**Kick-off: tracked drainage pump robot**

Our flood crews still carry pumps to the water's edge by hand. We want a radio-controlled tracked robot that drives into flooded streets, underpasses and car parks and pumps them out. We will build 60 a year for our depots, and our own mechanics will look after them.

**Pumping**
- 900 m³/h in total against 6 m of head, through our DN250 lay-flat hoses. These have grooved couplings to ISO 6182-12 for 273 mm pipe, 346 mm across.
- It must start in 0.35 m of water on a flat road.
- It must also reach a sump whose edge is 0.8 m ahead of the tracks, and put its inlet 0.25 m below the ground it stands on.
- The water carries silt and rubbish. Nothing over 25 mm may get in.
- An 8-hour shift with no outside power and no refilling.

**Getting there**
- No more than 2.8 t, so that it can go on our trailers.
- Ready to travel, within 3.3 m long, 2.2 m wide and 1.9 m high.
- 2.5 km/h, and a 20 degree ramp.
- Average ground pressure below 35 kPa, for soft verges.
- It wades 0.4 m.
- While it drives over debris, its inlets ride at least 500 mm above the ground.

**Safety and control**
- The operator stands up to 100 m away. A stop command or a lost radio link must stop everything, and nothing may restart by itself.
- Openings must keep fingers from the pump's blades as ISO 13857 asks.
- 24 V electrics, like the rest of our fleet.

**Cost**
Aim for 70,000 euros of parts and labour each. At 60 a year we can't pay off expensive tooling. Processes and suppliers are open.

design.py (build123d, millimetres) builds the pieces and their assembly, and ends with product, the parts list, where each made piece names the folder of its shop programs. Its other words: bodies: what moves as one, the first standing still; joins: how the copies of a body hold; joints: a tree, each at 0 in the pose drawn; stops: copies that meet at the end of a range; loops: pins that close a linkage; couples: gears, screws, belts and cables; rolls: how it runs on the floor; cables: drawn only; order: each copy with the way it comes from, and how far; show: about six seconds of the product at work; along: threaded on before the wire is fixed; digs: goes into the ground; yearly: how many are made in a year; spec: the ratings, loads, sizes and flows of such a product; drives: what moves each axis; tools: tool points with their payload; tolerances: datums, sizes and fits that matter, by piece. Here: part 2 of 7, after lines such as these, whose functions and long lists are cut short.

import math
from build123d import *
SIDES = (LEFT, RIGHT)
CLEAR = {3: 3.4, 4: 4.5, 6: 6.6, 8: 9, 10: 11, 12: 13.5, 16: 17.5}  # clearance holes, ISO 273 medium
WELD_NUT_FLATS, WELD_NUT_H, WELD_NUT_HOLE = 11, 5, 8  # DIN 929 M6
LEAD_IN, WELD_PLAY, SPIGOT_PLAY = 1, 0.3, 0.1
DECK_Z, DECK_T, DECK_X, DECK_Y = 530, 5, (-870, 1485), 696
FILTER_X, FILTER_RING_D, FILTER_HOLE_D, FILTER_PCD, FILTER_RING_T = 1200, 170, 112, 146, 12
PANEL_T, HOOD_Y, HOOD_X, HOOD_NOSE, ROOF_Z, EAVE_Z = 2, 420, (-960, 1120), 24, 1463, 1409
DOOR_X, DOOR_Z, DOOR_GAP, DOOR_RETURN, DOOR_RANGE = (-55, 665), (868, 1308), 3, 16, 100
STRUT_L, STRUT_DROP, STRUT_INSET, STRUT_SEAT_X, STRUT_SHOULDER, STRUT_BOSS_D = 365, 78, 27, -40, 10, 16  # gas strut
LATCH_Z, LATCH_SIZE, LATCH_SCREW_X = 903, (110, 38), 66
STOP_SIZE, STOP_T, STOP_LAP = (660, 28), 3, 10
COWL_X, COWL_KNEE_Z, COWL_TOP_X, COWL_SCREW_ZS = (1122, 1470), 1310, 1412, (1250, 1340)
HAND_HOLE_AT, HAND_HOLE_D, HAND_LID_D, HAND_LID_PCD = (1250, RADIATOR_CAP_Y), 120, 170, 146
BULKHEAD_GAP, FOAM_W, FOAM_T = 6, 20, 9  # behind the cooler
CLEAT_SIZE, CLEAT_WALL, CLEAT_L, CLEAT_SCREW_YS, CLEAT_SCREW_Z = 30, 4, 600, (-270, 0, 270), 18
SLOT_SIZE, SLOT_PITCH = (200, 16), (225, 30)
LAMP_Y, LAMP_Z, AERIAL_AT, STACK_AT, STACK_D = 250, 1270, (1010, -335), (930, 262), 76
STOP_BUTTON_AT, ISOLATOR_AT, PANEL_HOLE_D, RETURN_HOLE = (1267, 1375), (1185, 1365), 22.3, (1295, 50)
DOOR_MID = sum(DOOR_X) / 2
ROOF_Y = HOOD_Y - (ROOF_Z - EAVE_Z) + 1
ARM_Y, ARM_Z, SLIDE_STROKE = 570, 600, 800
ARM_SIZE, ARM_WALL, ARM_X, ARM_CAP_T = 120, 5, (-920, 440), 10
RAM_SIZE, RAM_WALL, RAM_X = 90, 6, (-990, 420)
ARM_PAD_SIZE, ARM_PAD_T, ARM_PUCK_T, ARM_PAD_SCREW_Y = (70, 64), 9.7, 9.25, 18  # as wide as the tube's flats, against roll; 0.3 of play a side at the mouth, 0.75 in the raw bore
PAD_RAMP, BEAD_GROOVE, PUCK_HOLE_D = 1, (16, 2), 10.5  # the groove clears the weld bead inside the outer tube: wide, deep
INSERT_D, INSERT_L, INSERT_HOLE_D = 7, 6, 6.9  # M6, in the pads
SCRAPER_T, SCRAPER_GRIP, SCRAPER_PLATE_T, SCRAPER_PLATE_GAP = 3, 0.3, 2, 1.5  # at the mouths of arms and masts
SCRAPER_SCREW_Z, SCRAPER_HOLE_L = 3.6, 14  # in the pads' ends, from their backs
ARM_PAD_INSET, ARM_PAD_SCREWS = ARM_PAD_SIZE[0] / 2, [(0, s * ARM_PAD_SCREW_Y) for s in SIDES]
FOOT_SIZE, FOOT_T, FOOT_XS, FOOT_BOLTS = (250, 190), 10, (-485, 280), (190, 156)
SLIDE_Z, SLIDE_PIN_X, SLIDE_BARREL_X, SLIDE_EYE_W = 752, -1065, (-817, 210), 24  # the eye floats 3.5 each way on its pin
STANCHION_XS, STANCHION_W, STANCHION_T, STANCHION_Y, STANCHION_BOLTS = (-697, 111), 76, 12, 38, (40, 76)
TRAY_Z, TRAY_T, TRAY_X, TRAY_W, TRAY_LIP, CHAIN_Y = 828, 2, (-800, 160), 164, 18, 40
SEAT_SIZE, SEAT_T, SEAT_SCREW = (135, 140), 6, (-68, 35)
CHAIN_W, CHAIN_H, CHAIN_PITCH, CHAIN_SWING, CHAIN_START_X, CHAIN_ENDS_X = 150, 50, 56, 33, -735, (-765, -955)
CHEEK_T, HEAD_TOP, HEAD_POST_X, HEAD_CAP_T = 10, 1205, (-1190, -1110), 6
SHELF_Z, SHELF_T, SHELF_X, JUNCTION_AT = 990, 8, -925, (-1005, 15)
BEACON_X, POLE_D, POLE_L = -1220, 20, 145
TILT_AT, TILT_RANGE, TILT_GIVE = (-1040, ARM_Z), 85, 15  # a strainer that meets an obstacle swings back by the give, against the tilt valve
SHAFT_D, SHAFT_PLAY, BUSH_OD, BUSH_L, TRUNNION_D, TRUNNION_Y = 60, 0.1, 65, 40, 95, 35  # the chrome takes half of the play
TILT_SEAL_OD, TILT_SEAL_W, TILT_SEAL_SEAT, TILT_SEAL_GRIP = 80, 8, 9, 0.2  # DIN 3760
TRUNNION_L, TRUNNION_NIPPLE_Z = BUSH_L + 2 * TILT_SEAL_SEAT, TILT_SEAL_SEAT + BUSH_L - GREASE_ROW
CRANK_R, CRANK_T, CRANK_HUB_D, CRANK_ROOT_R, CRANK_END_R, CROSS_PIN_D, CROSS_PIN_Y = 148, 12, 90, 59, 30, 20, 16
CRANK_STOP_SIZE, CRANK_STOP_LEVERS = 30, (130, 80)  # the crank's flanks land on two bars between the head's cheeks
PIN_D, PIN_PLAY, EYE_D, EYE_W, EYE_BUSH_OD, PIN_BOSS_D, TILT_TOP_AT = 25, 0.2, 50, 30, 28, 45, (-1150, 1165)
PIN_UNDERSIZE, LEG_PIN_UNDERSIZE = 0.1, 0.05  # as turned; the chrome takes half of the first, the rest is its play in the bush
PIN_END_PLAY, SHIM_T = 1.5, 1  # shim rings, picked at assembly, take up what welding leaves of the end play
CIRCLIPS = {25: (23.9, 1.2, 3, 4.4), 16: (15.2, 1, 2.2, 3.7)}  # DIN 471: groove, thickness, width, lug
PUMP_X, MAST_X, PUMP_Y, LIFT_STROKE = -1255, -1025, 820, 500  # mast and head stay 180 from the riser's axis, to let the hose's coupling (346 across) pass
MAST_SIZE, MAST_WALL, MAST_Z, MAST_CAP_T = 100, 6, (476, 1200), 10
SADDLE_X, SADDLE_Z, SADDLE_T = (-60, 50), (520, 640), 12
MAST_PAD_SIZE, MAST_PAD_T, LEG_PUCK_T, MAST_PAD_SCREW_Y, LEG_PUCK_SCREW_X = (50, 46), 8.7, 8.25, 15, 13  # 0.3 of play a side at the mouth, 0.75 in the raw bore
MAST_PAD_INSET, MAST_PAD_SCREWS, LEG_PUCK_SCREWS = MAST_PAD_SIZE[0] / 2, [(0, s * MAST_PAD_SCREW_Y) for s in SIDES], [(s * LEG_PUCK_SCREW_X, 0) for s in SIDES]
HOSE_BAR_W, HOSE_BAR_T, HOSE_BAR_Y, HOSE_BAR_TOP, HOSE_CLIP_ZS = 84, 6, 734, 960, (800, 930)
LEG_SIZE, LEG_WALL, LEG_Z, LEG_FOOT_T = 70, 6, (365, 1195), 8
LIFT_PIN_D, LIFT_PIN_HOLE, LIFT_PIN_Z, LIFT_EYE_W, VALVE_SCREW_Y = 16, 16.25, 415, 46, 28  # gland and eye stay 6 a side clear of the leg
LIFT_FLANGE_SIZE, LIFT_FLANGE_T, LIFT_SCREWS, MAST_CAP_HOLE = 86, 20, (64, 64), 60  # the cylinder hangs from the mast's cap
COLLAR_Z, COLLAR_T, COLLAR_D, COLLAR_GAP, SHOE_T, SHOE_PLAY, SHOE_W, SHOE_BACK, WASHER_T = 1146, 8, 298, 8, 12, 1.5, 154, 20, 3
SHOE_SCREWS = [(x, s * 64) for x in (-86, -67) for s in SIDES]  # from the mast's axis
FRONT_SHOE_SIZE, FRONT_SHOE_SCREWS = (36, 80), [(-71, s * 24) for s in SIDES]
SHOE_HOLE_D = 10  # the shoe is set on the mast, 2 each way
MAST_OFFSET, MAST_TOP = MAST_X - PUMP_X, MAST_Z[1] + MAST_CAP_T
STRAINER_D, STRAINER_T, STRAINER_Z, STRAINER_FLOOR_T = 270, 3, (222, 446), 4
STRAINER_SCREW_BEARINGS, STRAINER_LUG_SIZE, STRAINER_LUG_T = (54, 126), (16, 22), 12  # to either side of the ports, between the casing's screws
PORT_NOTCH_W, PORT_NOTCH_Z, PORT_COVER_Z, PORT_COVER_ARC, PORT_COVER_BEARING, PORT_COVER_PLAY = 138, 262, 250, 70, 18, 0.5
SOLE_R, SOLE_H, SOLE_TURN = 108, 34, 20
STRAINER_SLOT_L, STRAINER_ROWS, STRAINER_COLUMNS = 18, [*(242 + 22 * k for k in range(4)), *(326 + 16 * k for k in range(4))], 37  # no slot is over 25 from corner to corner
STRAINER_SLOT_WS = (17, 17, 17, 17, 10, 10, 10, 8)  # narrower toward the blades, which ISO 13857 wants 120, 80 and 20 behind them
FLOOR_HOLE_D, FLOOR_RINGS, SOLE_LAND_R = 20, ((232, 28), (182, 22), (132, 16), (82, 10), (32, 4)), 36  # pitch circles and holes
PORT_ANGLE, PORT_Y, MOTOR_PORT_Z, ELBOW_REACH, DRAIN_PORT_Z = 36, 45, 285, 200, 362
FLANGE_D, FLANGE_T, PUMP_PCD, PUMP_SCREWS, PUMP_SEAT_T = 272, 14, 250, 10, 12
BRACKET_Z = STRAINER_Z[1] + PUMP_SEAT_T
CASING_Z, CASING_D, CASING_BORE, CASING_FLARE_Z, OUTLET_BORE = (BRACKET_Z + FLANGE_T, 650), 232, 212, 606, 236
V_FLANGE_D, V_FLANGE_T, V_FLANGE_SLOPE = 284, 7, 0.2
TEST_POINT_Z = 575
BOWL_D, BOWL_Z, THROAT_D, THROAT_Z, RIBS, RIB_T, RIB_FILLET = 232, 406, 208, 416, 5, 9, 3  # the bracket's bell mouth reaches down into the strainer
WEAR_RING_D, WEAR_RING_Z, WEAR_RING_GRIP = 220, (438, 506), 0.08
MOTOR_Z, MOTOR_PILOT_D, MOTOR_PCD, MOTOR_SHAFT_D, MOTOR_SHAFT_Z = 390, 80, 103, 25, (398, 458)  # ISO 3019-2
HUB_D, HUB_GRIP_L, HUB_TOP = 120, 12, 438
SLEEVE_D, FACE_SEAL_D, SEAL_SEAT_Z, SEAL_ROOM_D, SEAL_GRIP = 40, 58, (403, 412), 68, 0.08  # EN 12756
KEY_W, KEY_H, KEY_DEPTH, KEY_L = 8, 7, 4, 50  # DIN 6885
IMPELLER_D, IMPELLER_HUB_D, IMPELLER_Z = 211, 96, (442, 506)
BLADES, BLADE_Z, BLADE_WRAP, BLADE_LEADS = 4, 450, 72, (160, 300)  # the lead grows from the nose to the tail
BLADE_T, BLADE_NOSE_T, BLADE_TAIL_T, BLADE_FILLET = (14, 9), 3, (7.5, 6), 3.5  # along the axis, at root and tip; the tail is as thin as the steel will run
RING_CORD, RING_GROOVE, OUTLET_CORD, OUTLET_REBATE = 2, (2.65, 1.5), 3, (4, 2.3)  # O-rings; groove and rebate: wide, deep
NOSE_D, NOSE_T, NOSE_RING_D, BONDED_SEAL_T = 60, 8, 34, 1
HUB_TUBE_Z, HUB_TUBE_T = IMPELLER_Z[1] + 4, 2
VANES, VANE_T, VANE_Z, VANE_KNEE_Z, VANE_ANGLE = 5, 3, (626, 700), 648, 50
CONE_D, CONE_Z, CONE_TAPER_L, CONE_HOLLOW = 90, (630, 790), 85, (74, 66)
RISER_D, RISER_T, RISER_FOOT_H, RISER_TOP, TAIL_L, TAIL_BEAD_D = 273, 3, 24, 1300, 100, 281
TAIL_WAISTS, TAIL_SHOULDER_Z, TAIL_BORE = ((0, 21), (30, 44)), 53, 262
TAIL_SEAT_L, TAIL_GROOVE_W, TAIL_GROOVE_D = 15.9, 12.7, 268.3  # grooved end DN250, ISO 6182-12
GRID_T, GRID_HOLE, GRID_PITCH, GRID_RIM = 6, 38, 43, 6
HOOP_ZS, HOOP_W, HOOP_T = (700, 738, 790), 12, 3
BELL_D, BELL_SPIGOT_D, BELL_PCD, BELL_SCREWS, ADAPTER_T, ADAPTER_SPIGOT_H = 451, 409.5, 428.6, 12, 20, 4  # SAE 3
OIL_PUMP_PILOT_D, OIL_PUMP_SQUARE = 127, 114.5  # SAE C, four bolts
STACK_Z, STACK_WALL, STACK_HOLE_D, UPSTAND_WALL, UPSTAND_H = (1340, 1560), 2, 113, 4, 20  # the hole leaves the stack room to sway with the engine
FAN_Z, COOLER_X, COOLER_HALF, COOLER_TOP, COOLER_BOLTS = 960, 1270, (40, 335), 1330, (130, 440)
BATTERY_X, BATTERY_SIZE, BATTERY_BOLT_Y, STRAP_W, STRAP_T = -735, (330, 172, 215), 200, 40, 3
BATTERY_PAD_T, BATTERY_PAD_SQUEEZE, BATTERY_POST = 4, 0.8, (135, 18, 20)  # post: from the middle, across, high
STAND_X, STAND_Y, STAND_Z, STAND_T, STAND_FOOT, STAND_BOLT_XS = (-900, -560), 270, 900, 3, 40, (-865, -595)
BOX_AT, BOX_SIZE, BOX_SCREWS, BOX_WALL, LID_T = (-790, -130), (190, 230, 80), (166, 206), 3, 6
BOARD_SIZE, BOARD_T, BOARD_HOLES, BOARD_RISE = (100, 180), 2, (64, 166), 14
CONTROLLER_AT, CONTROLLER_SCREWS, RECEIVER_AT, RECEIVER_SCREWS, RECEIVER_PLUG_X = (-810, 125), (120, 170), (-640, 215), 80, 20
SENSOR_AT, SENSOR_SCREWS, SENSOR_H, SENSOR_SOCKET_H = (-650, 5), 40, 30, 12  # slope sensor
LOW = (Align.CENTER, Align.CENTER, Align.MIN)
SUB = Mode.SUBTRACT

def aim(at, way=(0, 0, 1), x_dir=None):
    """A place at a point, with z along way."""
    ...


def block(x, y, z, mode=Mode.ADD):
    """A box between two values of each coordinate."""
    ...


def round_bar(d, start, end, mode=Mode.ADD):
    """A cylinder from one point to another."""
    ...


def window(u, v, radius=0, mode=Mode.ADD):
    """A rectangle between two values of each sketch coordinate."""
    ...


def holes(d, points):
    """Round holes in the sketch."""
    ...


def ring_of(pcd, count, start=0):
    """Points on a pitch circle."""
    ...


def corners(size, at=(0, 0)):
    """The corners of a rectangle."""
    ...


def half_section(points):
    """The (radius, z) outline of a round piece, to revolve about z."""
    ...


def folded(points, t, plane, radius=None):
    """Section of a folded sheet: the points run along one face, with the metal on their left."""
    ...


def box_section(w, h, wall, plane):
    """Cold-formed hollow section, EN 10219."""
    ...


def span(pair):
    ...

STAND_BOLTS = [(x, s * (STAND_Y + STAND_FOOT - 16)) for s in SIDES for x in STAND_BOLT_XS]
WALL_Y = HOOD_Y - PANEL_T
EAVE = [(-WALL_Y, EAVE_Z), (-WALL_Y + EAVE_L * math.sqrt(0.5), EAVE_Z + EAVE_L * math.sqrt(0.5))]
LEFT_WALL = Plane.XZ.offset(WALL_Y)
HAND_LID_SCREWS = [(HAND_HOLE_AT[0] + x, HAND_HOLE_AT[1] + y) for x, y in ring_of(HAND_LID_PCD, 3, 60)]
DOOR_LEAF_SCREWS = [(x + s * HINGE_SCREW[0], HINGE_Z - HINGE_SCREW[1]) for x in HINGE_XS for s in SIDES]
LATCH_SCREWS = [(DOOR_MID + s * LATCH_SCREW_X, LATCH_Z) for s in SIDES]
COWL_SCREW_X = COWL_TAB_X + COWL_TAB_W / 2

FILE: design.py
def make_door():
    """About its middle, with the outer face on y = 0."""
    half = span(DOOR_X) / 2 - DOOR_GAP
    with BuildPart() as door:
        section = folded([(-half, DOOR_RETURN), (-half, 0), (half, 0), (half, DOOR_RETURN)], PANEL_T, Plane.XY.offset(DOOR_Z[0] + DOOR_GAP))
        extrude(section, span(DOOR_Z) - 2 * DOOR_GAP, dir=(0, 0, 1))
        with BuildSketch(Plane.XZ):
            with Locations((0, LATCH_Z)):
                RectangleRounded(LATCH_SIZE[0] + 0.6, LATCH_SIZE[1] + 0.6, 6)
            with Locations(*[(x - DOOR_MID, z) for x, z in DOOR_LEAF_SCREWS + LATCH_SCREWS]):
                Circle(CLEAR[6] / 2)
        extrude(amount=-PANEL_T, mode=SUB)
    return door.part


def make_door_stop():
    with BuildPart() as stop:
        with BuildSketch(Plane.XZ):
            RectangleRounded(*STOP_SIZE, 3)
        extrude(amount=STOP_T / 2, both=True)
    return stop.part


def cowl_side(left):
    front, rear = COWL_X
    with BuildPart() as side:
        with BuildSketch(LEFT_WALL):
            Polygon((front, DECK_Z), (rear, DECK_Z), (rear, COWL_KNEE_Z), (COWL_TOP_X, EAVE_Z - 4), (front, EAVE_Z - 4), align=None)
        extrude(amount=PANEL_T, dir=(0, -1, 0))
        extrude(folded([(-WALL_Y, EAVE_Z - 10), *EAVE], PANEL_T, Plane.YZ.offset(front)), COWL_TOP_X - front, dir=(1, 0, 0))
        with BuildSketch(LEFT_WALL):
            with Locations(*[(COWL_SCREW_X, z) for z in COWL_SCREW_ZS]):
                Circle(CLEAR[6] / 2)
            with Locations(STOP_BUTTON_AT):
                Circle(PANEL_HOLE_D / 2)
            if left:
                with Locations(ISOLATOR_AT):
                    Circle(PANEL_HOLE_D / 2)
                with Locations(((FILTER_X + front) / 2, RETURN_HOLE[0])):  # open in front: the cowl comes off past the return hose
                    SlotCenterToCenter(FILTER_X - front, RETURN_HOLE[1])
        extrude(amount=PANEL_T, mode=SUB)
    return side.part


def make_left_cowl_side():
    return cowl_side(left=True)


def make_right_cowl_side():
    with BuildPart() as side:
        add(mirror(cowl_side(left=False), Plane.XZ, mode=Mode.PRIVATE))
    return side.part


def make_cowl_roof():
    with BuildPart() as roof:
        with BuildSketch():
            window((COWL_X[0], COWL_TOP_X), (-ROOF_Y, ROOF_Y))
            holes(HAND_HOLE_D, [HAND_HOLE_AT])  # over the radiator's cap
            holes(WELD_NUT_HOLE, HAND_LID_SCREWS)
        extrude(amount=PANEL_T)
    return roof.part


def make_hand_hole_lid():  # keeps hands from the fan
    with BuildPart() as lid:
        with BuildSketch():
            Circle(HAND_LID_D / 2)
            holes(CLEAR[8], ring_of(HAND_LID_PCD, 3, 60))
        extrude(amount=PANEL_T)
    return lid.part


def cooler_face(inset):
    """The cooler's outline across the cowl, less a margin at its sides and top."""
    return (inset - COOLER_HALF[1], COOLER_HALF[1] - inset), (DECK_Z, COOLER_TOP - inset)


def make_cowl_bulkhead():  # closes the cowl round the cooler, so that its hot air can only leave by the back
    half = [(WALL_Y, DECK_Z + PANEL_T), (WALL_Y, EAVE_Z), (WALL_Y - ROOF_Z + EAVE_Z, ROOF_Z)]
    with BuildPart() as bulkhead:
        with BuildSketch(Plane.YZ) as outline:
            Polygon(*half, *[(-y, z) for y, z in half[::-1]], align=None)
            fillet(outline.vertices().filter_by_position(Axis.Y, EAVE_Z, ROOF_Z), 8)
            window(*cooler_face(FOAM_W), mode=SUB)
        extrude(amount=PANEL_T)
    return bulkhead.part


def make_cowl_back():
    x, neck = COWL_X[1], EAVE_Z - 4
    with BuildPart() as back:
        extrude(folded([(x, DECK_Z), (x, COWL_KNEE_Z), (COWL_TOP_X, neck), (COWL_TOP_X, ROOF_Z)], PANEL_T, Plane.XZ), WALL_Y, both=True)
        with BuildSketch(Plane.YZ.offset(COWL_TOP_X)):
            for s in SIDES:
                Polygon((s * WALL_Y, EAVE_Z), (s * WALL_Y, ROOF_Z), (s * (WALL_Y - ROOF_Z + EAVE_Z), ROOF_Z), align=None)
        extrude(amount=2 * PANEL_T, both=True, mode=SUB)
        with BuildSketch(Plane.YZ.offset(x)):  # air outlet
            with Locations((0, FAN_Z)), GridLocations(*SLOT_PITCH, 3, 21):
                SlotOverall(*SLOT_SIZE)
            with Locations(*[(y, DECK_Z + CLEAT_SCREW_Z) for y in CLEAT_SCREW_YS]):
                Circle(CLEAR[6] / 2)
        extrude(amount=-PANEL_T, mode=SUB)
    return back.part


# Arms

def on_faces(centre, along, distance, way=1):
    """On the four faces of a square tube: x lies along it, and z points out (way 1) or in."""
    along, across = Vector(along), Vector(0, 1, 0)
    return [aim(Vector(centre) + w * distance, w * way, along) for w in (across, -across, along.cross(across), -along.cross(across))]


def pad_holes(d, centre, along, points):
    """The same holes in each wall of a square tube."""
    with Locations(*on_faces(centre, along, LEG_SIZE / 3)), Locations(*points):
        Cylinder(d / 2, ARM_SIZE, align=LOW, mode=SUB)


def make_arm_tube():
    with BuildPart() as tube:
        extrude(box_section(ARM_SIZE, ARM_SIZE, ARM_WALL, Plane.YZ), span(ARM_X))
        pad_holes(CLEAR[6], (ARM_PAD_INSET, 0, 0), (1, 0, 0), ARM_PAD_SCREWS)
    return tube.part


def make_arm_foot():
    with BuildPart() as foot:
        with BuildSketch():
            RectangleRounded(*FOOT_SIZE, 10)
            holes(CLEAR[12], corners(FOOT_BOLTS))
        extrude(amount=FOOT_T)
    return foot.part


def make_arm_cap():
    with BuildPart() as cap:
        with BuildSketch(Plane.YZ):
            window((-ARM_SIZE / 2 - 6, ARM_SIZE / 2 + 6), (-ARM_SIZE / 2 - 6, ARM_SIZE / 2 + 15), 8)
            holes(12, [(0, -42)])  # drain
        extrude(amount=ARM_CAP_T)
    return cap.part


def make_stanchion():
    with BuildPart() as post:
        with BuildSketch(Plane.XZ):
            window((-STANCHION_W / 2, STANCHION_W / 2), (ARM_Z + ARM_SIZE / 2, TRAY_Z - SEAT_T))
            holes(CLEAR[12], corners(STANCHION_BOLTS, (0, SLIDE_Z)))
        extrude(amount=STANCHION_T / 2, both=True)
    return post.part


def make_tray_seat():
    with BuildPart() as seat:
        with BuildSketch():
            window((STANCHION_W / 2 + 6 - SEAT_SIZE[0], STANCHION_W / 2 + 6), (-SEAT_SIZE[1] / 2, SEAT_SIZE[1] / 2), 8)
            holes(6, [(SEAT_SCREW[0], s * SEAT_SCREW[1]) for s in SIDES])
        extrude(amount=SEAT_T)
    return seat.part


TRAY_SCREWS = [(x + SEAT_SCREW[0], s * SEAT_SCREW[1]) for x in STANCHION_XS for s in SIDES]


def make_chain_tray():
    half = TRAY_W / 2
    with BuildPart() as tray:
        extrude(folded([(-half, TRAY_LIP), (-half, 0), (half, 0), (half, TRAY_LIP)], TRAY_T, Plane.YZ.offset(TRAY_X[0])), span(TRAY_X), dir=(1, 0, 0))
        for x, y in TRAY_SCREWS:
            round_bar(CLEAR[6], (x, y, 0), (x, y, TRAY_T), SUB)
    return tray.part


def make_sliding_tube():
    with BuildPart() as tube:
        extrude(box_section(RAM_SIZE, RAM_SIZE, RAM_WALL, Plane.YZ), span(RAM_X))
        pad_holes(6, (span(RAM_X) - ARM_PAD_INSET, 0, 0), (1, 0, 0), ARM_PAD_SCREWS)
    return tube.part


def slide_block(size, t, groove_z, hole, screws):
    """Slides along x on its upper face, with a ramp at each end."""
    width, depth = BEAD_GROOVE
    with BuildPart(mode=Mode.PRIVATE) as pad:
        with BuildSketch():
            Rectangle(*size)
            holes(hole, screws)
        extrude(amount=t)
        chamfer(pad.edges().filter_by(Axis.Y).group_by(Axis.Z)[-1], PAD_RAMP)
        block((-size[0], size[0]), (-width / 2, width / 2), (groove_z - depth, groove_z + depth), SUB)
    return pad.part


def mouth_pad(size, t, screws):
    """Screwed into a tube's mouth by two inserts; shims under it take up wear, and its end at -x carries the scraper."""
    end = -size[0] / 2
    with BuildPart() as pad:
        add(slide_block(size, t, 0, INSERT_HOLE_D, screws))
        for _, y in screws:
            round_bar(4, (end, y, SCRAPER_SCREW_Z), (end + SCRAPER_HOLE_L, y, SCRAPER_SCREW_Z), SUB)
    return pad.part


def make_arm_wear_pad():
    return mouth_pad(ARM_PAD_SIZE, ARM_PAD_T, ARM_PAD_SCREWS)


def make_arm_puck():
    """Rides on the sliding tube's tail, on the heads of two screws."""
    return slide_block(ARM_PAD_SIZE, ARM_PUCK_T, ARM_PUCK_T, PUCK_HOLE_D, ARM_PAD_SCREWS)


def make_wear_pad():
    return mouth_pad(MAST_PAD_SIZE, MAST_PAD_T, MAST_PAD_SCREWS)


def make_slide_puck():
    """Rides on the leg's top, on the heads of two screws."""
    return slide_block(MAST_PAD_SIZE, LEG_PUCK_T, LEG_PUCK_T, PUCK_HOLE_D, LEG_PUCK_SCREWS)


def scraper_screws(size, wall, y):
    r = size / 2 - wall - SCRAPER_SCREW_Z
    return [*corners((2 * r, 2 * y)), *corners((2 * y, 2 * r))]


ARM_SCRAPER_SCREWS, MAST_SCRAPER_SCREWS = scraper_screws(ARM_SIZE, ARM_WALL, ARM_PAD_SCREW_Y), scraper_screws(MAST_SIZE, MAST_WALL, MAST_PAD_SCREW_Y)


def mouth_frame(outer, inner, wall, gap, t, screws):
    """Covers the mouth of the outer tube, and stands a gap off the inner one."""
    with BuildPart() as frame:
        with BuildSketch():
            RectangleRounded(outer, outer, 2 * wall)
            RectangleRounded(inner + 2 * gap, inner + 2 * gap, 2 * wall + gap, mode=SUB)
            holes(CLEAR[4], screws)
        extrude(amount=t)
    return frame.part


def make_arm_scraper():
    return mouth_frame(ARM_SIZE, RAM_SIZE, RAM_WALL, -SCRAPER_GRIP, SCRAPER_T, ARM_SCRAPER_SCREWS)


def make_arm_scraper_plate():
    return mouth_frame(ARM_SIZE, RAM_SIZE, RAM_WALL, SCRAPER_PLATE_GAP, SCRAPER_PLATE_T, ARM_SCRAPER_SCREWS)


def make_mast_scraper():
    return mouth_frame(MAST_SIZE, LEG_SIZE, LEG_WALL, -SCRAPER_GRIP, SCRAPER_T, MAST_SCRAPER_SCREWS)


def make_mast_scraper_plate():
    return mouth_frame(MAST_SIZE, LEG_SIZE, LEG_WALL, SCRAPER_PLATE_GAP, SCRAPER_PLATE_T, MAST_SCRAPER_SCREWS)


def make_head_cheek():
    (x, z), (front, rear), root, lap = TILT_AT, HEAD_POST_X, ARM_X[0] - 14, RAM_SIZE / 2 + 9
    with BuildPart() as cheek:
        with BuildSketch(Plane.XZ) as outline:
            Polygon((root, z - lap), (root, z + lap), (x + 48, z + lap), (x - 14, z + 92), (SLIDE_PIN_X + 30, SLIDE_Z - 20), (SLIDE_PIN_X + 30, SLIDE_Z + 25), (rear, SLIDE_Z + 80),
                    (rear, HEAD_TOP), (front, HEAD_TOP), (front, SLIDE_Z), (x - 68, z + 40), (x - 68, z - 146), (x - 37, z - 177), (x - 6, z - 146), (x - 6, z - 85), (x + 48, z - lap), align=None)
            fillet(outline.vertices().filter_by_position(Axis.Y, 0, HEAD_TOP - 1), 12)
            holes(TRUNNION_D + WELD_PLAY, [TILT_AT])
            holes(PIN_D + PIN_PLAY, [TILT_TOP_AT, (SLIDE_PIN_X, SLIDE_Z)])
        extrude(amount=CHEEK_T / 2, both=True)
    return cheek.part


def sleeve(outside, bore, length, stock=0):
    """A turned ring from z = 0, with a lead-in at each edge; stock is left in the bore."""
    r, b, c = outside / 2, bore / 2, LEAD_IN / 2
    return half_section([(b + c, 0), (r - c, 0), (r, c), (r, length - c), (r - c, length), (b + c, length), (b - stock, length - c - stock), (b - stock, c + stock)])


def trunnion_section(stock=0):
    """A seat for the bush between two for the seals; stock is left in the bush's."""
    r, seal, bush, c = TRUNNION_D / 2, TILT_SEAL_OD / 2, BUSH_OD / 2, LEAD_IN / 2
    half = [(bush - stock, TILT_SEAL_SEAT + c + stock), (bush + c, TILT_SEAL_SEAT), (seal, TILT_SEAL_SEAT), (seal, c), (seal + c, 0), (r - c, 0), (r, c)]
    return half_section([*half, *[(x, TRUNNION_L - z) for x, z in half[::-1]]])


def make_trunnion():
    """The two of a head are bored in line after welding, H7 for the bushes. The grease nipple stands at +x."""
    with BuildPart() as trunnion:
        revolve(trunnion_section(), Axis.Z)
        round_bar(6, (0, 0, TRUNNION_NIPPLE_Z), (TRUNNION_D, 0, TRUNNION_NIPPLE_Z), SUB)
    return trunnion.part


def make_crank_stop():
    with BuildPart() as bar:
        Box(CRANK_STOP_SIZE, CRANK_STOP_SIZE, RAM_SIZE)
    return bar.part


def make_pin_boss():
    with BuildPart() as boss:
        revolve(sleeve(PIN_BOSS_D, PIN_D + PIN_PLAY, (RAM_SIZE - EYE_W - 1) / 2), Axis.Z)
    return boss.part


HEAD_Y = RAM_SIZE / 2 + CHEEK_T
HEAD_PLATE_Y = (-HEAD_Y - 5, CHAIN_Y + CHAIN_W / 2)  # +y is inboard


def make_head_cap():
    with BuildPart() as cap:
        with BuildSketch():
            window((BEACON_X - 25, HEAD_POST_X[1] + 10), (-HEAD_Y - 5, HEAD_Y + 5), 12)
            holes(10, [(BEACON_X, 0)])
        extrude(amount=HEAD_CAP_T / 2, both=True)
    return cap.part


def make_chain_shelf():
    with BuildPart() as shelf:
        with BuildSketch():
            window((HEAD_POST_X[1], SHELF_X), HEAD_PLATE_Y, 4)
            window((HEAD_POST_X[1] + 25, HEAD_POST_X[1] + 80), (-40, 50), 12, SUB)  # for the tilt hoses
            window((HEAD_POST_X[1] - 14, HEAD_POST_X[1] + 14), (-30, 30), 10, SUB)  # for the cylinder's swing
            holes(6, [(CHAIN_ENDS_X[1], CHAIN_Y + s * SEAT_SCREW[1]) for s in SIDES])
            holes(CLEAR[6], [(JUNCTION_AT[0], s * JUNCTION_AT[1]) for s in SIDES])
        extrude(amount=SHELF_T / 2, both=True)
    return shelf.part


def make_beacon_pole():
    with BuildPart() as pole:
        Cylinder(POLE_D / 2, POLE_L, align=LOW)
        round_bar(10, (0, 0, POLE_L), (0, 0, POLE_L - 22), SUB)
    return pole.part


def headed_pin(d, grip, undersize):
    """Head under z = 0; a circlip groove to DIN 471 beyond the grip."""
    groove, t = CIRCLIPS[d][:2]
    r, head, start = (d - undersize) / 2, d / 2 + 3, grip + PIN_END_PLAY
    end = start + t + 5
    return half_section([(0, -5), (head - LEAD_IN, -5), (head, LEAD_IN - 5), (head, 0), (r, 0), (r, start), (groove / 2, start), (groove / 2, start + t + 0.1), (r, start + t + 0.1),
                         (r, end - LEAD_IN), (r - LEAD_IN, end), (0, end)])


CRANK_Y = EYE_W / 2 + 0.5 + CRANK_T


def make_head_pin():
    with BuildPart() as pin:
        revolve(headed_pin(PIN_D, 2 * HEAD_Y, PIN_UNDERSIZE), Axis.Z)
    return pin.part


def make_crank_pin():
    with BuildPart() as pin:
        revolve(headed_pin(PIN_D, 2 * CRANK_Y, PIN_UNDERSIZE), Axis.Z)
    return pin.part


def make_leg_pin():
    with BuildPart() as pin:
        revolve(headed_pin(LIFT_PIN_D, LEG_SIZE, LEG_PIN_UNDERSIZE), Axis.Z)
    return pin.part


def make_crank_hub():
    length = 2 * TRUNNION_Y - 1
    with BuildPart() as hub:
        revolve(sleeve(CRANK_HUB_D, SHAFT_D, length), Axis.Z)
        for z in (length / 2 + s * CROSS_PIN_Y for s in SIDES):
            round_bar(CROSS_PIN_D, (0, -CRANK_HUB_D, z), (0, CRANK_HUB_D, z), SUB)
    return hub.part


CRANK_LEAN = (CRANK_ROOT_R - CRANK_END_R) / CRANK_R


def make_crank_arm():
    with BuildPart() as arm:
        with BuildSketch():
            flank = [(x + r * CRANK_LEAN, r * math.sqrt(1 - CRANK_LEAN**2)) for x, r in ((0, CRANK_ROOT_R), (CRANK_R, CRANK_END_R))]
            Polygon(*[(x, -y) for x, y in flank], *flank[::-1], align=None)
            with Locations((CRANK_R, 0)):
                Circle(CRANK_END_R)
            holes(CRANK_HUB_D + WELD_PLAY, [(0, 0)])
            holes(PIN_D + PIN_PLAY, [(CRANK_R, 0)])
        extrude(amount=CRANK_T / 2, both=True)
    return arm.part


SHAFT_HUB_Z = PUMP_Y - MAST_SIZE / 2 - ARM_Y
SHAFT_L = SHAFT_HUB_Z + TRUNNION_Y + TRUNNION_L + 3


def shaft_section(stock=0):
    """From the mast's face inboard; stock is left for grinding."""
    r = (SHAFT_D - SHAFT_PLAY) / 2
    return half_section([(0, 0), (r - LEAD_IN, 0), (r + stock, LEAD_IN + stock), (r + stock, SHAFT_L - 3 * (LEAD_IN + stock)), (r - LEAD_IN, SHAFT_L), (0, SHAFT_L)])


def make_tilt_shaft():
    """Ground and hard chromed where bushes and seals run."""
    with BuildPart() as shaft:
        revolve(shaft_section(), Axis.Z)
        for z in (SHAFT_HUB_Z + s * CROSS_PIN_Y for s in SIDES):
            round_bar(CROSS_PIN_D, (0, -SHAFT_D, z), (0, SHAFT_D, z), SUB)
    return shaft.part


# Masts

def make_mast_tube():
    with BuildPart() as mast:
        extrude(box_section(MAST_SIZE, MAST_SIZE, MAST_WALL, Plane.XY.offset(MAST_Z[0])), span(MAST_Z))
        pad_holes(CLEAR[6], (0, 0, MAST_Z[0] + MAST_PAD_INSET), (0, 0, 1), MAST_PAD_SCREWS)
    return mast.part


def make_mast_cap():
    """Faced square to the mast after welding."""
    with BuildPart() as cap:
        with BuildSketch():
            RectangleRounded(MAST_SIZE - MAST_WALL, MAST_SIZE - MAST_WALL, 1.5 * MAST_WALL)
            holes(MAST_CAP_HOLE, [(0, 0)])
            holes(8, corners(LIFT_SCREWS))
        extrude(amount=MAST_CAP_T)
    return cap.part


def make_mast_saddle():
    with BuildPart() as saddle:
        with BuildSketch(Plane.XZ):
            window(SADDLE_X, SADDLE_Z, 15)
            holes(SHAFT_D - SHAFT_PLAY + WELD_PLAY, [(TILT_AT[0] - MAST_X, ARM_Z)])
        extrude(amount=SADDLE_T / 2, both=True)
    return saddle.part


def make_hose_bar():
    """Stands on the tilt shaft beside the mast; the pump's hoses are clipped to it, so that their arch tilts with the riser."""
    r = HOSE_BAR_W / 2
    with BuildPart() as bar:
        with BuildSketch(Plane.XZ) as outline:
            window((-r, r), (0, HOSE_BAR_TOP - ARM_Z))
            fillet(outline.vertices().group_by(Axis.Y)[-1], 15)
            Circle(r)
            holes(SHAFT_D - SHAFT_PLAY + WELD_PLAY, [(0, 0)])
            holes(CLEAR[8], [(s * (r - 12), z - ARM_Z) for s in SIDES for z in HOSE_CLIP_ZS])
        extrude(amount=HOSE_BAR_T / 2, both=True)
    return bar.part


def make_leg_tube():
    with BuildPart() as leg:
        extrude(box_section(LEG_SIZE, LEG_SIZE, LEG_WALL, Plane.XY.offset(LEG_Z[0])), span(LEG_Z))
        pad_holes(6, (0, 0, LEG_Z[1] - MAST_PAD_INSET), (0, 0, 1), LEG_PUCK_SCREWS)
        round_bar(LIFT_PIN_HOLE, (0, -LEG_SIZE, LIFT_PIN_Z), (0, LEG_SIZE, LIFT_PIN_Z), SUB)
    return leg.part


def make_leg_foot():
    with BuildPart() as foot:
        with BuildSketch():
            window((-LEG_SIZE / 2 - 6, LEG_SIZE / 2 + 25), (-LEG_SIZE / 2 - 6, LEG_SIZE / 2 + 6), 10)
            holes(14, [(0, 0)])  # drain
        extrude(amount=LEG_FOOT_T)
    return foot.part


def make_pump_seat():
    with BuildPart() as seat:
        with BuildSketch():
            Circle(FLANGE_D / 2)
            tail = LEG_SIZE / 2 + 16
            Polygon((FLANGE_D / 4, -100), (MAST_OFFSET - tail, -tail), (MAST_OFFSET + tail, -tail), (MAST_OFFSET + tail, tail), (MAST_OFFSET - tail, tail), (FLANGE_D / 4, 100), align=None)
            holes(BOWL_D + 0.6, [(0, 0)])
            holes(CLEAR[8], ring_of(PUMP_PCD, PUMP_SCREWS))
            with Locations((MAST_OFFSET, 0)):
                RectangleRounded(LEG_SIZE + WELD_PLAY, LEG_SIZE + WELD_PLAY, 2 * LEG_WALL, mode=SUB)
        extrude(amount=PUMP_SEAT_T)
    return seat.part


def make_riser_collar():
    """Its lug ends short of the mast: with the band clamp and the shoe off, the riser lifts straight out."""
    with BuildPart() as collar:
        with BuildSketch():
            Circle(COLLAR_D / 2)
            window((COLLAR_D / 4, MAST_OFFSET - MAST_SIZE / 2 - COLLAR_GAP), (-SHOE_W / 2, SHOE_W / 2), 8)
            holes(RISER_D + WELD_PLAY, [(0, 0)])
            holes(6, [(MAST_OFFSET + x, y) for x, y in SHOE_SCREWS + FRONT_SHOE_SCREWS])
        extrude(amount=COLLAR_T)
    return collar.part


def make_guide_shoe():
    """A fork that is pushed round the mast from behind."""
    half, front = (MAST_SIZE + SHOE_PLAY) / 2, SHOE_SCREWS[0][0] - 11
    with BuildPart() as shoe:
        with BuildSketch():
            window((front, half + SHOE_BACK), (-SHOE_W / 2, SHOE_W / 2), 10)
            window((front - MAST_SIZE, half), (-half, half), 2 * MAST_WALL, SUB)
            holes(SHOE_HOLE_D, SHOE_SCREWS)
        extrude(amount=SHOE_T)
    return shoe.part


def make_front_shoe():
    """Closes the fork, and carries the riser when the mast tilts."""
    face, (length, width) = -(MAST_SIZE + SHOE_PLAY) / 2, FRONT_SHOE_SIZE
    with BuildPart() as shoe:
        with BuildSketch():
            window((face - length, face), (-width / 2, width / 2), 4)
            holes(CLEAR[6], FRONT_SHOE_SCREWS)
        extrude(amount=SHOE_T)
    return shoe.part


# Pumps

SEAM_GAP = 0.5


def rolled_arc(d, t, height, middle, arc):
    """A strip rolled to an arc about z, from z = 0."""
    wall = half_section([(d / 2 - t, 0), (d / 2, 0), (d / 2, height), (d / 2 - t, height)])
    revolve(wall.rotate(Axis.Z, middle - arc / 2), Axis.Z, arc)


def closed_arc(d):
    """A whole ring, less the gap of its weld seam."""
    return 360 - math.degrees(2 * SEAM_GAP / d)


def rolled_ring(d, t, height, seam_angle):
    rolled_arc(d, t, height, seam_angle + 180, closed_arc(d))


def rolled_openings(d, t, openings):
    """Each as bearing, height, length, width; they are cut in the flat, so their flanks point at the axis."""
    cutters = []
    for bearing, z, length, width in openings:
        out = Vector(1, 0).rotate(Axis.Z, bearing)
        flanks = []
        for r in (d / 4, d / 2 + t):
            with BuildSketch(Plane(out * r + (0, 0, z), x_dir=(-out.Y, out.X), z_dir=out), mode=Mode.PRIVATE) as flank:
                Rectangle(2 * r * math.tan(length / (d - t)), width)
            flanks.append(flank.sketch)
        cutters.append(loft(flanks, ruled=True, mode=Mode.PRIVATE))
    add(cutters, mode=SUB)


PORT_BEARING = math.degrees(math.asin(PORT_Y / (STRAINER_D / 2)))
STRAINER_H = span(STRAINER_Z) - STRAINER_FLOOR_T
STRAINER_FOOT_Z = STRAINER_Z[0] + STRAINER_FLOOR_T
# Seven columns of slots at +x give way to a notch for the oil lines. It is open to the rim and has a cover of its own, so the strainer comes off with the lines on.
STRAINER_SLOTS = [(360 * k / STRAINER_COLUMNS, z - STRAINER_FOOT_Z, STRAINER_SLOT_L, w) for k in range(4, STRAINER_COLUMNS - 3) for z, w in zip(STRAINER_ROWS, STRAINER_SLOT_WS)]
PORT_NOTCH_H = STRAINER_Z[1] - PORT_NOTCH_Z
STRAINER_SEAM = 180  # between two columns
STRAINER_SCREW_Z = STRAINER_Z[1] - STRAINER_LUG_SIZE[1] + 8

STRAINER_SCREW_WAYS = [Vector(1, 0).rotate(Axis.Z, s * bearing) for bearing in STRAINER_SCREW_BEARINGS for s in SIDES]
PORT_COVER_D, PORT_COVER_H = STRAINER_D + 2 * (PORT_COVER_PLAY + STRAINER_T), STRAINER_Z[1] - PORT_COVER_Z
PORT_COVER_HOLES = [*((s * PORT_BEARING, MOTOR_PORT_Z - PORT_COVER_Z, 40) for s in SIDES), (0, DRAIN_PORT_Z - PORT_COVER_Z, 24)]  # no straight gap beside the lines is over 25
PORT_COVER_SCREW_WAYS = [Vector(1, 0).rotate(Axis.Z, s * PORT_COVER_BEARING) for s in SIDES]


def lug_holes(ways, z):
    for way in ways:
        round_bar(CLEAR[6], (0, 0, z), way * STRAINER_D + (0, 0, z), SUB)


def make_strainer_shell():
    with BuildPart() as shell:
        rolled_ring(STRAINER_D, STRAINER_T, STRAINER_H, STRAINER_SEAM)
        rolled_openings(STRAINER_D, STRAINER_T, [*STRAINER_SLOTS, (0, STRAINER_H, PORT_NOTCH_W, 2 * PORT_NOTCH_H)])
        lug_holes(STRAINER_SCREW_WAYS, STRAINER_SCREW_Z - STRAINER_FOOT_Z)
    return shell.part


def make_port_cover():
    """Laps over the strainer's notch, and the suction draws it onto the notch's edges."""
    with BuildPart() as cover:
        rolled_arc(PORT_COVER_D, STRAINER_T, PORT_COVER_H, 0, PORT_COVER_ARC)
        for bearing, z, d in PORT_COVER_HOLES:
            round_bar(d, (0, 0, z), Vector(PORT_COVER_D, 0, z).rotate(Axis.Z, bearing), SUB)
        lug_holes(PORT_COVER_SCREW_WAYS, STRAINER_SCREW_Z - PORT_COVER_Z)
    return cover.part


def make_strainer_floor():
    with BuildPart() as floor:
        with BuildSketch():
            Circle(STRAINER_D / 2 + 2)
            holes(FLOOR_HOLE_D, [p for pcd, count in FLOOR_RINGS for p in ring_of(pcd, count, 180 / count) if math.dist(p, (SOLE_R, 0)) > SOLE_LAND_R])
            holes(10, [(SOLE_R, 0)])
        extrude(amount=STRAINER_FLOOR_T)
    return floor.part


def make_strainer_foot():
    with BuildPart() as foot:
        revolve(half_section([(0, -SOLE_H), (14, -SOLE_H), (18, 4 - SOLE_H), (18, 0), (4.9, 0), (4.9, STRAINER_FLOOR_T), (0, STRAINER_FLOOR_T)]), Axis.Z)
    return foot.part


def make_strainer_lug():
    """Hangs under the pump's seat; z = 0 is the face that the strainer or its port cover is screwed to."""
    width, height = STRAINER_LUG_SIZE
    with BuildPart() as lug:
        with BuildSketch():
            window((-width / 2, width / 2), (STRAINER_Z[1] - height - STRAINER_SCREW_Z, STRAINER_Z[1] - STRAINER_SCREW_Z))
            holes(6, [(0, 0)])
        extrude(amount=-STRAINER_LUG_T)
    return lug.part


HUB_CAST = [(HUB_D / 2 + 2.5, MOTOR_Z + HUB_GRIP_L), (HUB_D / 2 + 2.8, THROAT_Z), (IMPELLER_HUB_D / 2 + 1, HUB_TOP)]
BELL_MOUTH = [(THROAT_D / 2 + 0.6, WEAR_RING_Z[0]), (THROAT_D / 2, THROAT_Z), (THROAT_D / 2 + 1, BOWL_Z + 6), (THROAT_D / 2 + 3.5, BOWL_Z + 2.5), (THROAT_D / 2 + 7, BOWL_Z)]


def radius_at(outline, z):
    """The radius of a (radius, z) outline at a height."""
    (r, low), (s, high) = next((a, b) for a, b in zip(outline, outline[1:]) if (a[1] - z) * (b[1] - z) <= 0)
    return r + (s - r) * (z - low) / (high - low)


def rib_section(z, t):
    """A rib's level section, blended into hub and bell mouth."""
    hub, ring, foot = radius_at(HUB_CAST, z) - 0.6, radius_at(BELL_MOUTH, z) + 0.3, t / 2 + RIB_FILLET + 1
    flank = [(hub - 4, foot), (hub - 0.6, foot), (hub, t / 2), (ring, t / 2), (ring, foot), (ring + 4, foot)]
    with BuildSketch(Plane.XY.offset(z), mode=Mode.PRIVATE) as section:
        Polygon(*[(x, -y) for x, y in flank], *flank[::-1], align=None)
        fillet(section.vertices().filter_by_position(Axis.Y, -t / 2 - 0.1, t / 2 + 0.1), RIB_FILLET)
    return section.sketch


def bracket_ribs():
    """Streamlined ribs from the hub to the bell mouth, thickest on the parting."""
    rib = loft([rib_section(z, t) for z, t in ((BOWL_Z + 3, 4), (THROAT_Z, RIB_T), (HUB_TOP - 5, 4))], ruled=True, mode=Mode.PRIVATE)
    with PolarLocations(0, RIBS, 180 / PUMP_SCREWS):
        add(rib)


def make_bearing_bracket():
    """Carries the motor, whose bearings hold the impeller, the face seal's seat and the wear ring. The room between the two seals is packed with grease."""
    top, bowl, liner, seat, pilot, room = CASING_Z[0], (BOWL_D - SPIGOT_PLAY) / 2, WEAR_RING_D / 2, FACE_SEAL_D / 2, MOTOR_PILOT_D / 2, SEAL_ROOM_D / 2
    rebate, floor = pilot + RING_GROOVE[0], MOTOR_Z + RING_GROOVE[1]  # for the motor's O-ring
    with BuildPart() as bracket:
        revolve(half_section([*BELL_MOUTH, (bowl - LEAD_IN, BOWL_Z), (bowl, BOWL_Z + LEAD_IN), (bowl, BRACKET_Z), (FLANGE_D / 2, BRACKET_Z), (FLANGE_D / 2, top),
                              (liner + 0.3, top), (liner, top - LEAD_IN), (liner, WEAR_RING_Z[0])]), Axis.Z)
        revolve(half_section([(rebate, floor), (rebate, MOTOR_Z), (HUB_D / 2, MOTOR_Z), (HUB_D / 2, MOTOR_Z + HUB_GRIP_L), *HUB_CAST, (room, HUB_TOP), (room, SEAL_SEAT_Z[1]),
                              (seat + 0.5, SEAL_SEAT_Z[1]), (seat, SEAL_SEAT_Z[1] - LEAD_IN), (seat, SEAL_SEAT_Z[0]), (SLEEVE_D / 2 + 3, SEAL_SEAT_Z[0]),
                              (SLEEVE_D / 2 + 3, MOTOR_SHAFT_Z[0]), (pilot, MOTOR_SHAFT_Z[0]), (pilot, floor)]), Axis.Z)
        bracket_ribs()
        for d, points, z, depth in ((CLEAR[8], ring_of(PUMP_PCD, PUMP_SCREWS), BRACKET_Z, FLANGE_T), (8, ring_of(MOTOR_PCD, 4, 45), MOTOR_Z, 20)):
            with Locations(*[(x, y, z) for x, y in points]):
                Cylinder(d / 2, depth, align=LOW, mode=SUB)
    return bracket.part


def make_wear_ring():
    """Lines the impeller's track. It is pressed into the bracket, and centres the casing."""
    with BuildPart() as ring:
        revolve(sleeve(WEAR_RING_D + WEAR_RING_GRIP, CASING_BORE, span(WEAR_RING_Z)), Axis.Z)
    return ring.part


CASING_PILOT_D = WEAR_RING_D + 2 * SPIGOT_PLAY
CASING_CAST = [(CASING_D / 2 + 2, CASING_Z[0] + FLANGE_T + 8), (CASING_D / 2, CASING_Z[0] + FLANGE_T + 11), (CASING_D / 2, CASING_FLARE_Z - 6), (OUTLET_BORE / 2 + 11, CASING_Z[1] - 18)]


def v_flange(r):
    """Thickness of a clamp flange at a radius."""
    return V_FLANGE_T + V_FLANGE_SLOPE * (V_FLANGE_D / 2 - r)


def make_pump_casing():
    (low, top), bore, neck, pilot = CASING_Z, CASING_BORE / 2, OUTLET_BORE / 2 + 11, CASING_PILOT_D / 2
    rebate, floor, (ring_w, ring_h) = OUTLET_BORE / 2 + OUTLET_REBATE[0], top - OUTLET_REBATE[1], RING_GROOVE
    with BuildPart() as casing:
        revolve(half_section([(pilot + ring_w, low), (FLANGE_D / 2, low), (FLANGE_D / 2, low + FLANGE_T), (CASING_D / 2 + 2, low + FLANGE_T), *CASING_CAST,
                              (neck, top - v_flange(neck)), (V_FLANGE_D / 2, top - V_FLANGE_T), (V_FLANGE_D / 2, top), (rebate, top), (rebate, floor), (OUTLET_BORE / 2, floor),
                              (bore, CASING_FLARE_Z), (bore, WEAR_RING_Z[1] + 0.5), (pilot, WEAR_RING_Z[1] + 0.5), (pilot, low + ring_h), (pilot + ring_w, low + ring_h)]), Axis.Z)
        with Locations(*[(x, y, low) for x, y in ring_of(PUMP_PCD, PUMP_SCREWS)]):
            Cylinder(8 / 2, FLANGE_T, align=LOW, mode=SUB)
        round_bar(10, (0, 0, TEST_POINT_Z), (-CASING_D, 0, TEST_POINT_Z), SUB)
    return casing.part


KEY_FLOOR = MOTOR_SHAFT_D / 2 - KEY_DEPTH
KEYWAY_R = KEY_FLOOR + KEY_H + 0.3
BLADE_STATIONS = (0, 0.02, 0.06, 0.12, 0.2, 0.3, 0.4, 0.5, 0.6, 0.7, 0.8, 0.9, 1)


def blade_line(u):
    """Height of a blade's cambered middle line, from its nose (u = 0) to its tail (1)."""
    nose, tail = BLADE_LEADS
    return BLADE_Z + BLADE_WRAP / 360 * u * (nose + (tail - nose) * u / 2)


def blade_section(u, tip):
    """A blade's section through the axis, with an aerofoil's run of thickness."""
    root, middle, fullness = IMPELLER_HUB_D / 2, blade_line(u), 2.6 * math.sqrt(u) * (1 - u)
    ends = [BLADE_NOSE_T + (tail - BLADE_NOSE_T) * u for tail in BLADE_TAIL_T]
    inner, outer = ((end + (t - end) * fullness) / 2 for t, end in zip(BLADE_T, ends))
    face = [(root - 4, inner + BLADE_FILLET + 1), (root - 0.6, inner + BLADE_FILLET + 1), (root, inner), (tip, outer)]
    with BuildSketch(Plane.XZ.rotated((0, 0, -BLADE_WRAP * u)), mode=Mode.PRIVATE) as section:
        Polygon(*[(r, middle - t) for r, t in face], *[(r, middle + t) for r, t in face[::-1]], align=None)
        fillet(section.vertices().filter_by_position(Axis.X, root - 0.1, root + 0.1), BLADE_FILLET)
    return section.sketch


def impeller_blades(tip):
    """Left-handed blades out to the tip radius, blended into the hub; they turn anticlockwise as seen from above."""
    with BuildPart(mode=Mode.PRIVATE) as blade:
        loft([blade_section(u, tip + 2) for u in BLADE_STATIONS])
        Cylinder(tip, CASING_Z[1], align=LOW, rotation=(0, 0, 180), mode=Mode.INTERSECT)
    with PolarLocations(0, BLADES, 45):
        add(blade.part)


def make_impeller():
    """Its sleeve covers the motor's shaft and carries the face seal. Balanced to ISO 21940 G6.3."""
    (low, top), r, bore, neck, foot = IMPELLER_Z, IMPELLER_HUB_D / 2, MOTOR_SHAFT_D / 2, SLEEVE_D / 2, MOTOR_SHAFT_Z[0]
    rebate, floor = NOSE_RING_D / 2 + RING_GROOVE[0], top - RING_GROOVE[1]
    with BuildPart() as impeller:
        revolve(half_section([(bore + 0.5, foot), (neck - LEAD_IN, foot), (neck, foot + 2), (neck, low), (r, low), (r, top), (rebate, top), (rebate, floor), (bore, floor), (bore, foot + 0.5)]), Axis.Z)
        impeller_blades(IMPELLER_D / 2)
        block((0, KEYWAY_R), (-KEY_W / 2, KEY_W / 2), (foot, top), SUB)
    return impeller.part


def make_impeller_washer():
    """Its boss holds the O-ring that shuts the impeller's bore."""
    hole, boss, depth = CLEAR[8] / 2, NOSE_RING_D / 2, RING_GROOVE[1] - 0.3
    with BuildPart() as washer:
        revolve(half_section([(hole, -depth), (boss, -depth), (boss, 0), (NOSE_D / 2, 0), (NOSE_D / 2, NOSE_T - 4), (NOSE_D / 2 - 8, NOSE_T), (hole, NOSE_T)]), Axis.Z)
    return washer.part


def make_hub_tube():
    """Carries the hub's line on from the impeller to the tail cone."""
    with BuildPart() as tube:
        with BuildSketch():
            Circle(CONE_D / 2)
            Circle(CONE_D / 2 - HUB_TUBE_T, mode=SUB)
        extrude(amount=CONE_Z[0] - HUB_TUBE_Z)
    return tube.part


def make_riser_foot():
    r = RISER_D / 2
    with BuildPart() as foot:
        revolve(half_section([(OUTLET_BORE / 2, 0), (V_FLANGE_D / 2, 0), (V_FLANGE_D / 2, V_FLANGE_T), (r, v_flange(r)), (r, RISER_FOOT_H), (r - RISER_T - 2, RISER_FOOT_H),
                              (OUTLET_BORE / 2, RISER_FOOT_H - 8)]), Axis.Z)
    return foot.part


RISER_Z = (CASING_Z[1] + RISER_FOOT_H, RISER_TOP - TAIL_L)


def make_riser_tube():
    with BuildPart() as tube:
        rolled_ring(RISER_D, RISER_T, span(RISER_Z), 0)
    return tube.part


def make_riser_hoop():
    with BuildPart() as hoop:
        rolled_ring(RISER_D + 2 * HOOP_T, HOOP_T, HOOP_W, 0)
    return hoop.part


TAIL_GROOVE_Z = (TAIL_L - TAIL_SEAT_L - TAIL_GROOVE_W, TAIL_L - TAIL_SEAT_L)


def make_hose_tail():
    """Its end takes the grooved DN250 coupling of the lay-flat hose."""
    r, bead, groove, (low, high) = RISER_D / 2, TAIL_BEAD_D / 2, TAIL_GROOVE_D / 2, TAIL_GROOVE_Z
    with BuildPart() as tail:
        waists = [point for start, end in TAIL_WAISTS for point in ((bead, start), (r, start), (r, end), (bead, end))]
        revolve(half_section([(TAIL_BORE / 2, 0), *waists[1:], (bead, TAIL_SHOULDER_Z), (r, TAIL_SHOULDER_Z), (r, low), (groove, low), (groove, high), (r, high),
                              (r, TAIL_L - LEAD_IN), (r - LEAD_IN, TAIL_L), (TAIL_BORE / 2, TAIL_L)]), Axis.Z)
    return tail.part


def make_outlet_grid():  # keeps hands from the impeller while no hose is on
    r = (TAIL_BORE - WELD_PLAY) / 2
    with BuildPart() as grid:
        with BuildSketch():
            Circle(r)
        extrude(amount=GRID_T)
        with BuildSketch():
            with GridLocations(GRID_PITCH, GRID_PITCH, 6, 6):
                Rectangle(GRID_HOLE, GRID_HOLE)
            Circle(r - GRID_RIM, mode=Mode.INTERSECT)
        extrude(amount=GRID_T, mode=SUB)
    return grid.part


def make_tail_cone():
    """Fairs the water behind the impeller's hub; hollow from below."""
    r, top, (hollow, depth) = CONE_D / 2, span(CONE_Z), CONE_HOLLOW
    with BuildPart() as cone:
        revolve(half_section([(hollow / 2, 0), (r, 0), (r, top - CONE_TAPER_L), (10, top), (0, top), (0, depth + 2), (20, depth + 2), (20, depth), (hollow / 2, depth)]), Axis.Z)
    return cone.part


def make_guide_vane():
    """Upright above its knee; below it the nose leans into the swirl."""
    inner, outer, drop = CONE_D / 2, OUTLET_BORE / 2 - 0.2, VANE_KNEE_Z - VANE_Z[0]
    nose = Vector(0, -drop * math.tan(math.radians(VANE_ANGLE)), -drop)
    with BuildPart() as vane:
        extrude(folded([(nose.Y + VANE_T / 2, VANE_Z[0]), (VANE_T / 2, VANE_KNEE_Z), (VANE_T / 2, VANE_Z[1])], VANE_T, Plane.YZ.offset(inner)), outer - inner, dir=(1, 0, 0))
        with BuildSketch(Plane((0, 0, VANE_KNEE_Z), x_dir=(1, 0, 0), z_dir=nose.cross(Vector(1, 0, 0)))):  # clears the casing's flare
            Polygon((outer, -4), (outer - 2.5, -4), (outer - 14, -nose.length - 6), (outer, -nose.length - 6), align=None)
        extrude(amount=2 * VANE_T, both=True, mode=SUB)
        block((outer - 2.5, outer), (-2 * drop, drop), (VANE_Z[0], VANE_KNEE_Z + 6), SUB)
    return vane.part


# Power unit and electrics

def make_pump_adapter():
    """SAE 3 flywheel housing to SAE C pump flange; the engine lies at +z."""
    with BuildPart() as adapter:
        with BuildSketch():
            Circle(BELL_D / 2)
            holes(CLEAR[10], ring_of(BELL_PCD, BELL_SCREWS, 15))
        extrude(amount=ADAPTER_SPIGOT_H - ADAPTER_T)
        Cylinder(BELL_SPIGOT_D / 2, ADAPTER_SPIGOT_H, align=LOW)
        with BuildSketch():
            Circle((OIL_PUMP_PILOT_D + SPIGOT_PLAY) / 2)
            with Locations(*corners((OIL_PUMP_SQUARE, OIL_PUMP_SQUARE))):
                Circle(12 / 2)
        extrude(amount=ADAPTER_T, both=True, mode=SUB)
    return adapter.part


def make_exhaust_stack():
    with BuildPart() as stack:
        with BuildSketch():
            Circle(STACK_D / 2)
            Circle(STACK_D / 2 - STACK_WALL, mode=SUB)
        extrude(amount=span(STACK_Z))
    return stack.part


def make_battery_tray():
    half = BATTERY_SIZE[0] / 2 + STRAP_T + 0.3
    with BuildPart() as tray:
        extrude(folded([(-half, 30), (-half, 0), (half, 0), (half, 30)], STRAP_T, Plane.XZ), BATTERY_BOLT_Y + 18, both=True)
        for s in SIDES:
            round_bar(CLEAR[8], (0, s * BATTERY_BOLT_Y, 0), (0, s * BATTERY_BOLT_Y, STRAP_T), SUB)
    return tray.part


def make_battery_strap():
    y, top, end = BATTERY_SIZE[1] + 0.3, BATTERY_SIZE[2] + BATTERY_PAD_T - BATTERY_PAD_SQUEEZE, BATTERY_BOLT_Y + 18
    with BuildPart() as strap:
        extrude(folded([(-end, 0), (-y, 0), (-y, top), (y, top), (y, 0), (end, 0)], STRAP_T, Plane.YZ), STRAP_W / 2, both=True)
        for s in SIDES:
            round_bar(10, (0, s * BATTERY_BOLT_Y, 0), (0, s * BATTERY_BOLT_Y, STRAP_T), SUB)
    return strap.part


STAND_SCREWS = [*corners(BOX_SCREWS, BOX_AT), *corners(CONTROLLER_SCREWS, CONTROLLER_AT), *((x, y + s * pitch / 2) for (x, y), pitch in ((RECEIVER_AT, RECEIVER_SCREWS), (SENSOR_AT, SENSOR_SCREWS)) for s in SIDES)]


def make_electrics_stand():
    y, end = STAND_Y - STAND_T, STAND_Y + STAND_FOOT
    with BuildPart() as stand:
        section = folded([(-end, DECK_Z), (-y, DECK_Z), (-y, STAND_Z), (y, STAND_Z), (y, DECK_Z), (end, DECK_Z)], STAND_T, Plane.YZ.offset(STAND_X[0]))
        extrude(section, span(STAND_X), dir=(1, 0, 0))
        for x, y in STAND_BOLTS:
            round_bar(10, (x, y, DECK_Z), (x, y, DECK_Z + STAND_T), SUB)
        for x, y in STAND_SCREWS:
            round_bar(CLEAR[6], (x, y, STAND_Z), (x, y, STAND_Z + STAND_T), SUB)
    return stand.part


def make_relay_board():
    with BuildPart() as board:
        with BuildSketch():
            Rectangle(*BOARD_SIZE)
            holes(3.2, corners(BOARD_HOLES))
        extrude(amount=BOARD_T)
    return board.part


# Standard parts

PITCH = {3: 0.5, 4: 0.7, 5: 0.8, 6: 1, 8: 1.25, 10: 1.5, 12: 1.75, 16: 2, 20: 1.5, 22: 1.5}
FLANGE_BOLTS = {6: (10, 6.6, 14.2), 8: (13, 8.1, 18), 10: (15, 9.2, 22.3), 12: (16, 11.5, 26.6), 16: (21, 14.4, 35)}  # DIN 6921: flats, height, flange
FLANGE_NUTS = {10: (15, 10, 21.8), 12: (18, 12, 26)}  # DIN 6923
SOCKET_HEADS = {3: (5.5, 2.5), 4: (7, 3), 6: (10, 5), 8: (13, 6), 10: (16, 8), 12: (18, 10)}  # ISO 4762: head, key
HEX_HEADS = {10: (16, 6.4)}  # ISO 4017: flats, height
BUTTON_HEADS = {6: (10.5, 3.3, 4)}  # ISO 7380: head, height, key


def hexagon(flats, z, height, mode=Mode.ADD):
    with BuildSketch(Plane.XY.offset(z), mode=Mode.PRIVATE) as section:
        RegularPolygon(flats / 2, 6, major_radius=False)
    extrude(section.sketch, height, dir=(0, 0, 1), mode=mode)


def shank(d, length):
    revolve(half_section([(0, 0), (0, -length), (0.42 * d, -length), (d / 2, 0.08 * d - length), (d / 2, 0)]), Axis.Z)


def make_flange_bolt(d, length):
    flats, height, flange = FLANGE_BOLTS[d]
    with BuildPart() as bolt:
        shank(d, length)
        revolve(half_section([(0, 0), (flange / 2, 0), (flange / 2, 0.15 * d), (flats / 2 - 0.5, 0.35 * d), (0, 0.35 * d)]), Axis.Z)
        hexagon(flats, 0.1 * d, height - 0.1 * d)
    return bolt.part


def make_hex_bolt(d, length):
    flats, height = HEX_HEADS[d]
    with BuildPart() as bolt:
        shank(d, length)
        hexagon(flats, 0, height)
    return bolt.part


def make_flange_nut(d):
    flats, height, flange = FLANGE_NUTS[d]
    with BuildPart() as nut:
        revolve(half_section([(0, 0), (flange / 2, 0), (flange / 2, 0.15 * d), (flats / 2 - 0.5, 0.35 * d), (0, 0.35 * d)]), Axis.Z)
        hexagon(flats, 0.1 * d, height - 0.1 * d)
        Cylinder(d / 2, height, align=LOW, mode=SUB)
    return nut.part


def make_weld_nut():
    with BuildPart() as nut:
        hexagon(WELD_NUT_FLATS, 0, WELD_NUT_H)
        round_bar(WELD_NUT_HOLE - 0.1, (0, 0, -0.8), (0, 0, 0))  # pilot
        round_bar(6, (0, 0, -0.8), (0, 0, WELD_NUT_H), SUB)
    return nut.part


def make_shoulder_screw():
    """ISO 7379, 6 x 10 with M5; z = 0 is the shoulder's seat."""
    with BuildPart() as screw:
        shank(5, 9.5)
        round_bar(5.98, (0, 0, 0), (0, 0, STRUT_SHOULDER))
        round_bar(10, (0, 0, STRUT_SHOULDER), (0, 0, STRUT_SHOULDER + 4.5))
        hexagon(3, STRUT_SHOULDER + 2, 2.5, SUB)
    return screw.part


def make_drain_plug():
    with BuildPart() as plug:
        shank(12, 10.5)
        Cylinder(17 / 2, 4.5, align=LOW)  # collar and sealing ring
        hexagon(13, 4.5, 6)
    return plug.part


def make_cap_screw(d, length):
    head, key = SOCKET_HEADS[d]
    with BuildPart() as screw:
        shank(d, length)
        Cylinder(head / 2, d, align=LOW)
        hexagon(key, 0.45 * d, d, SUB)
    return screw.part
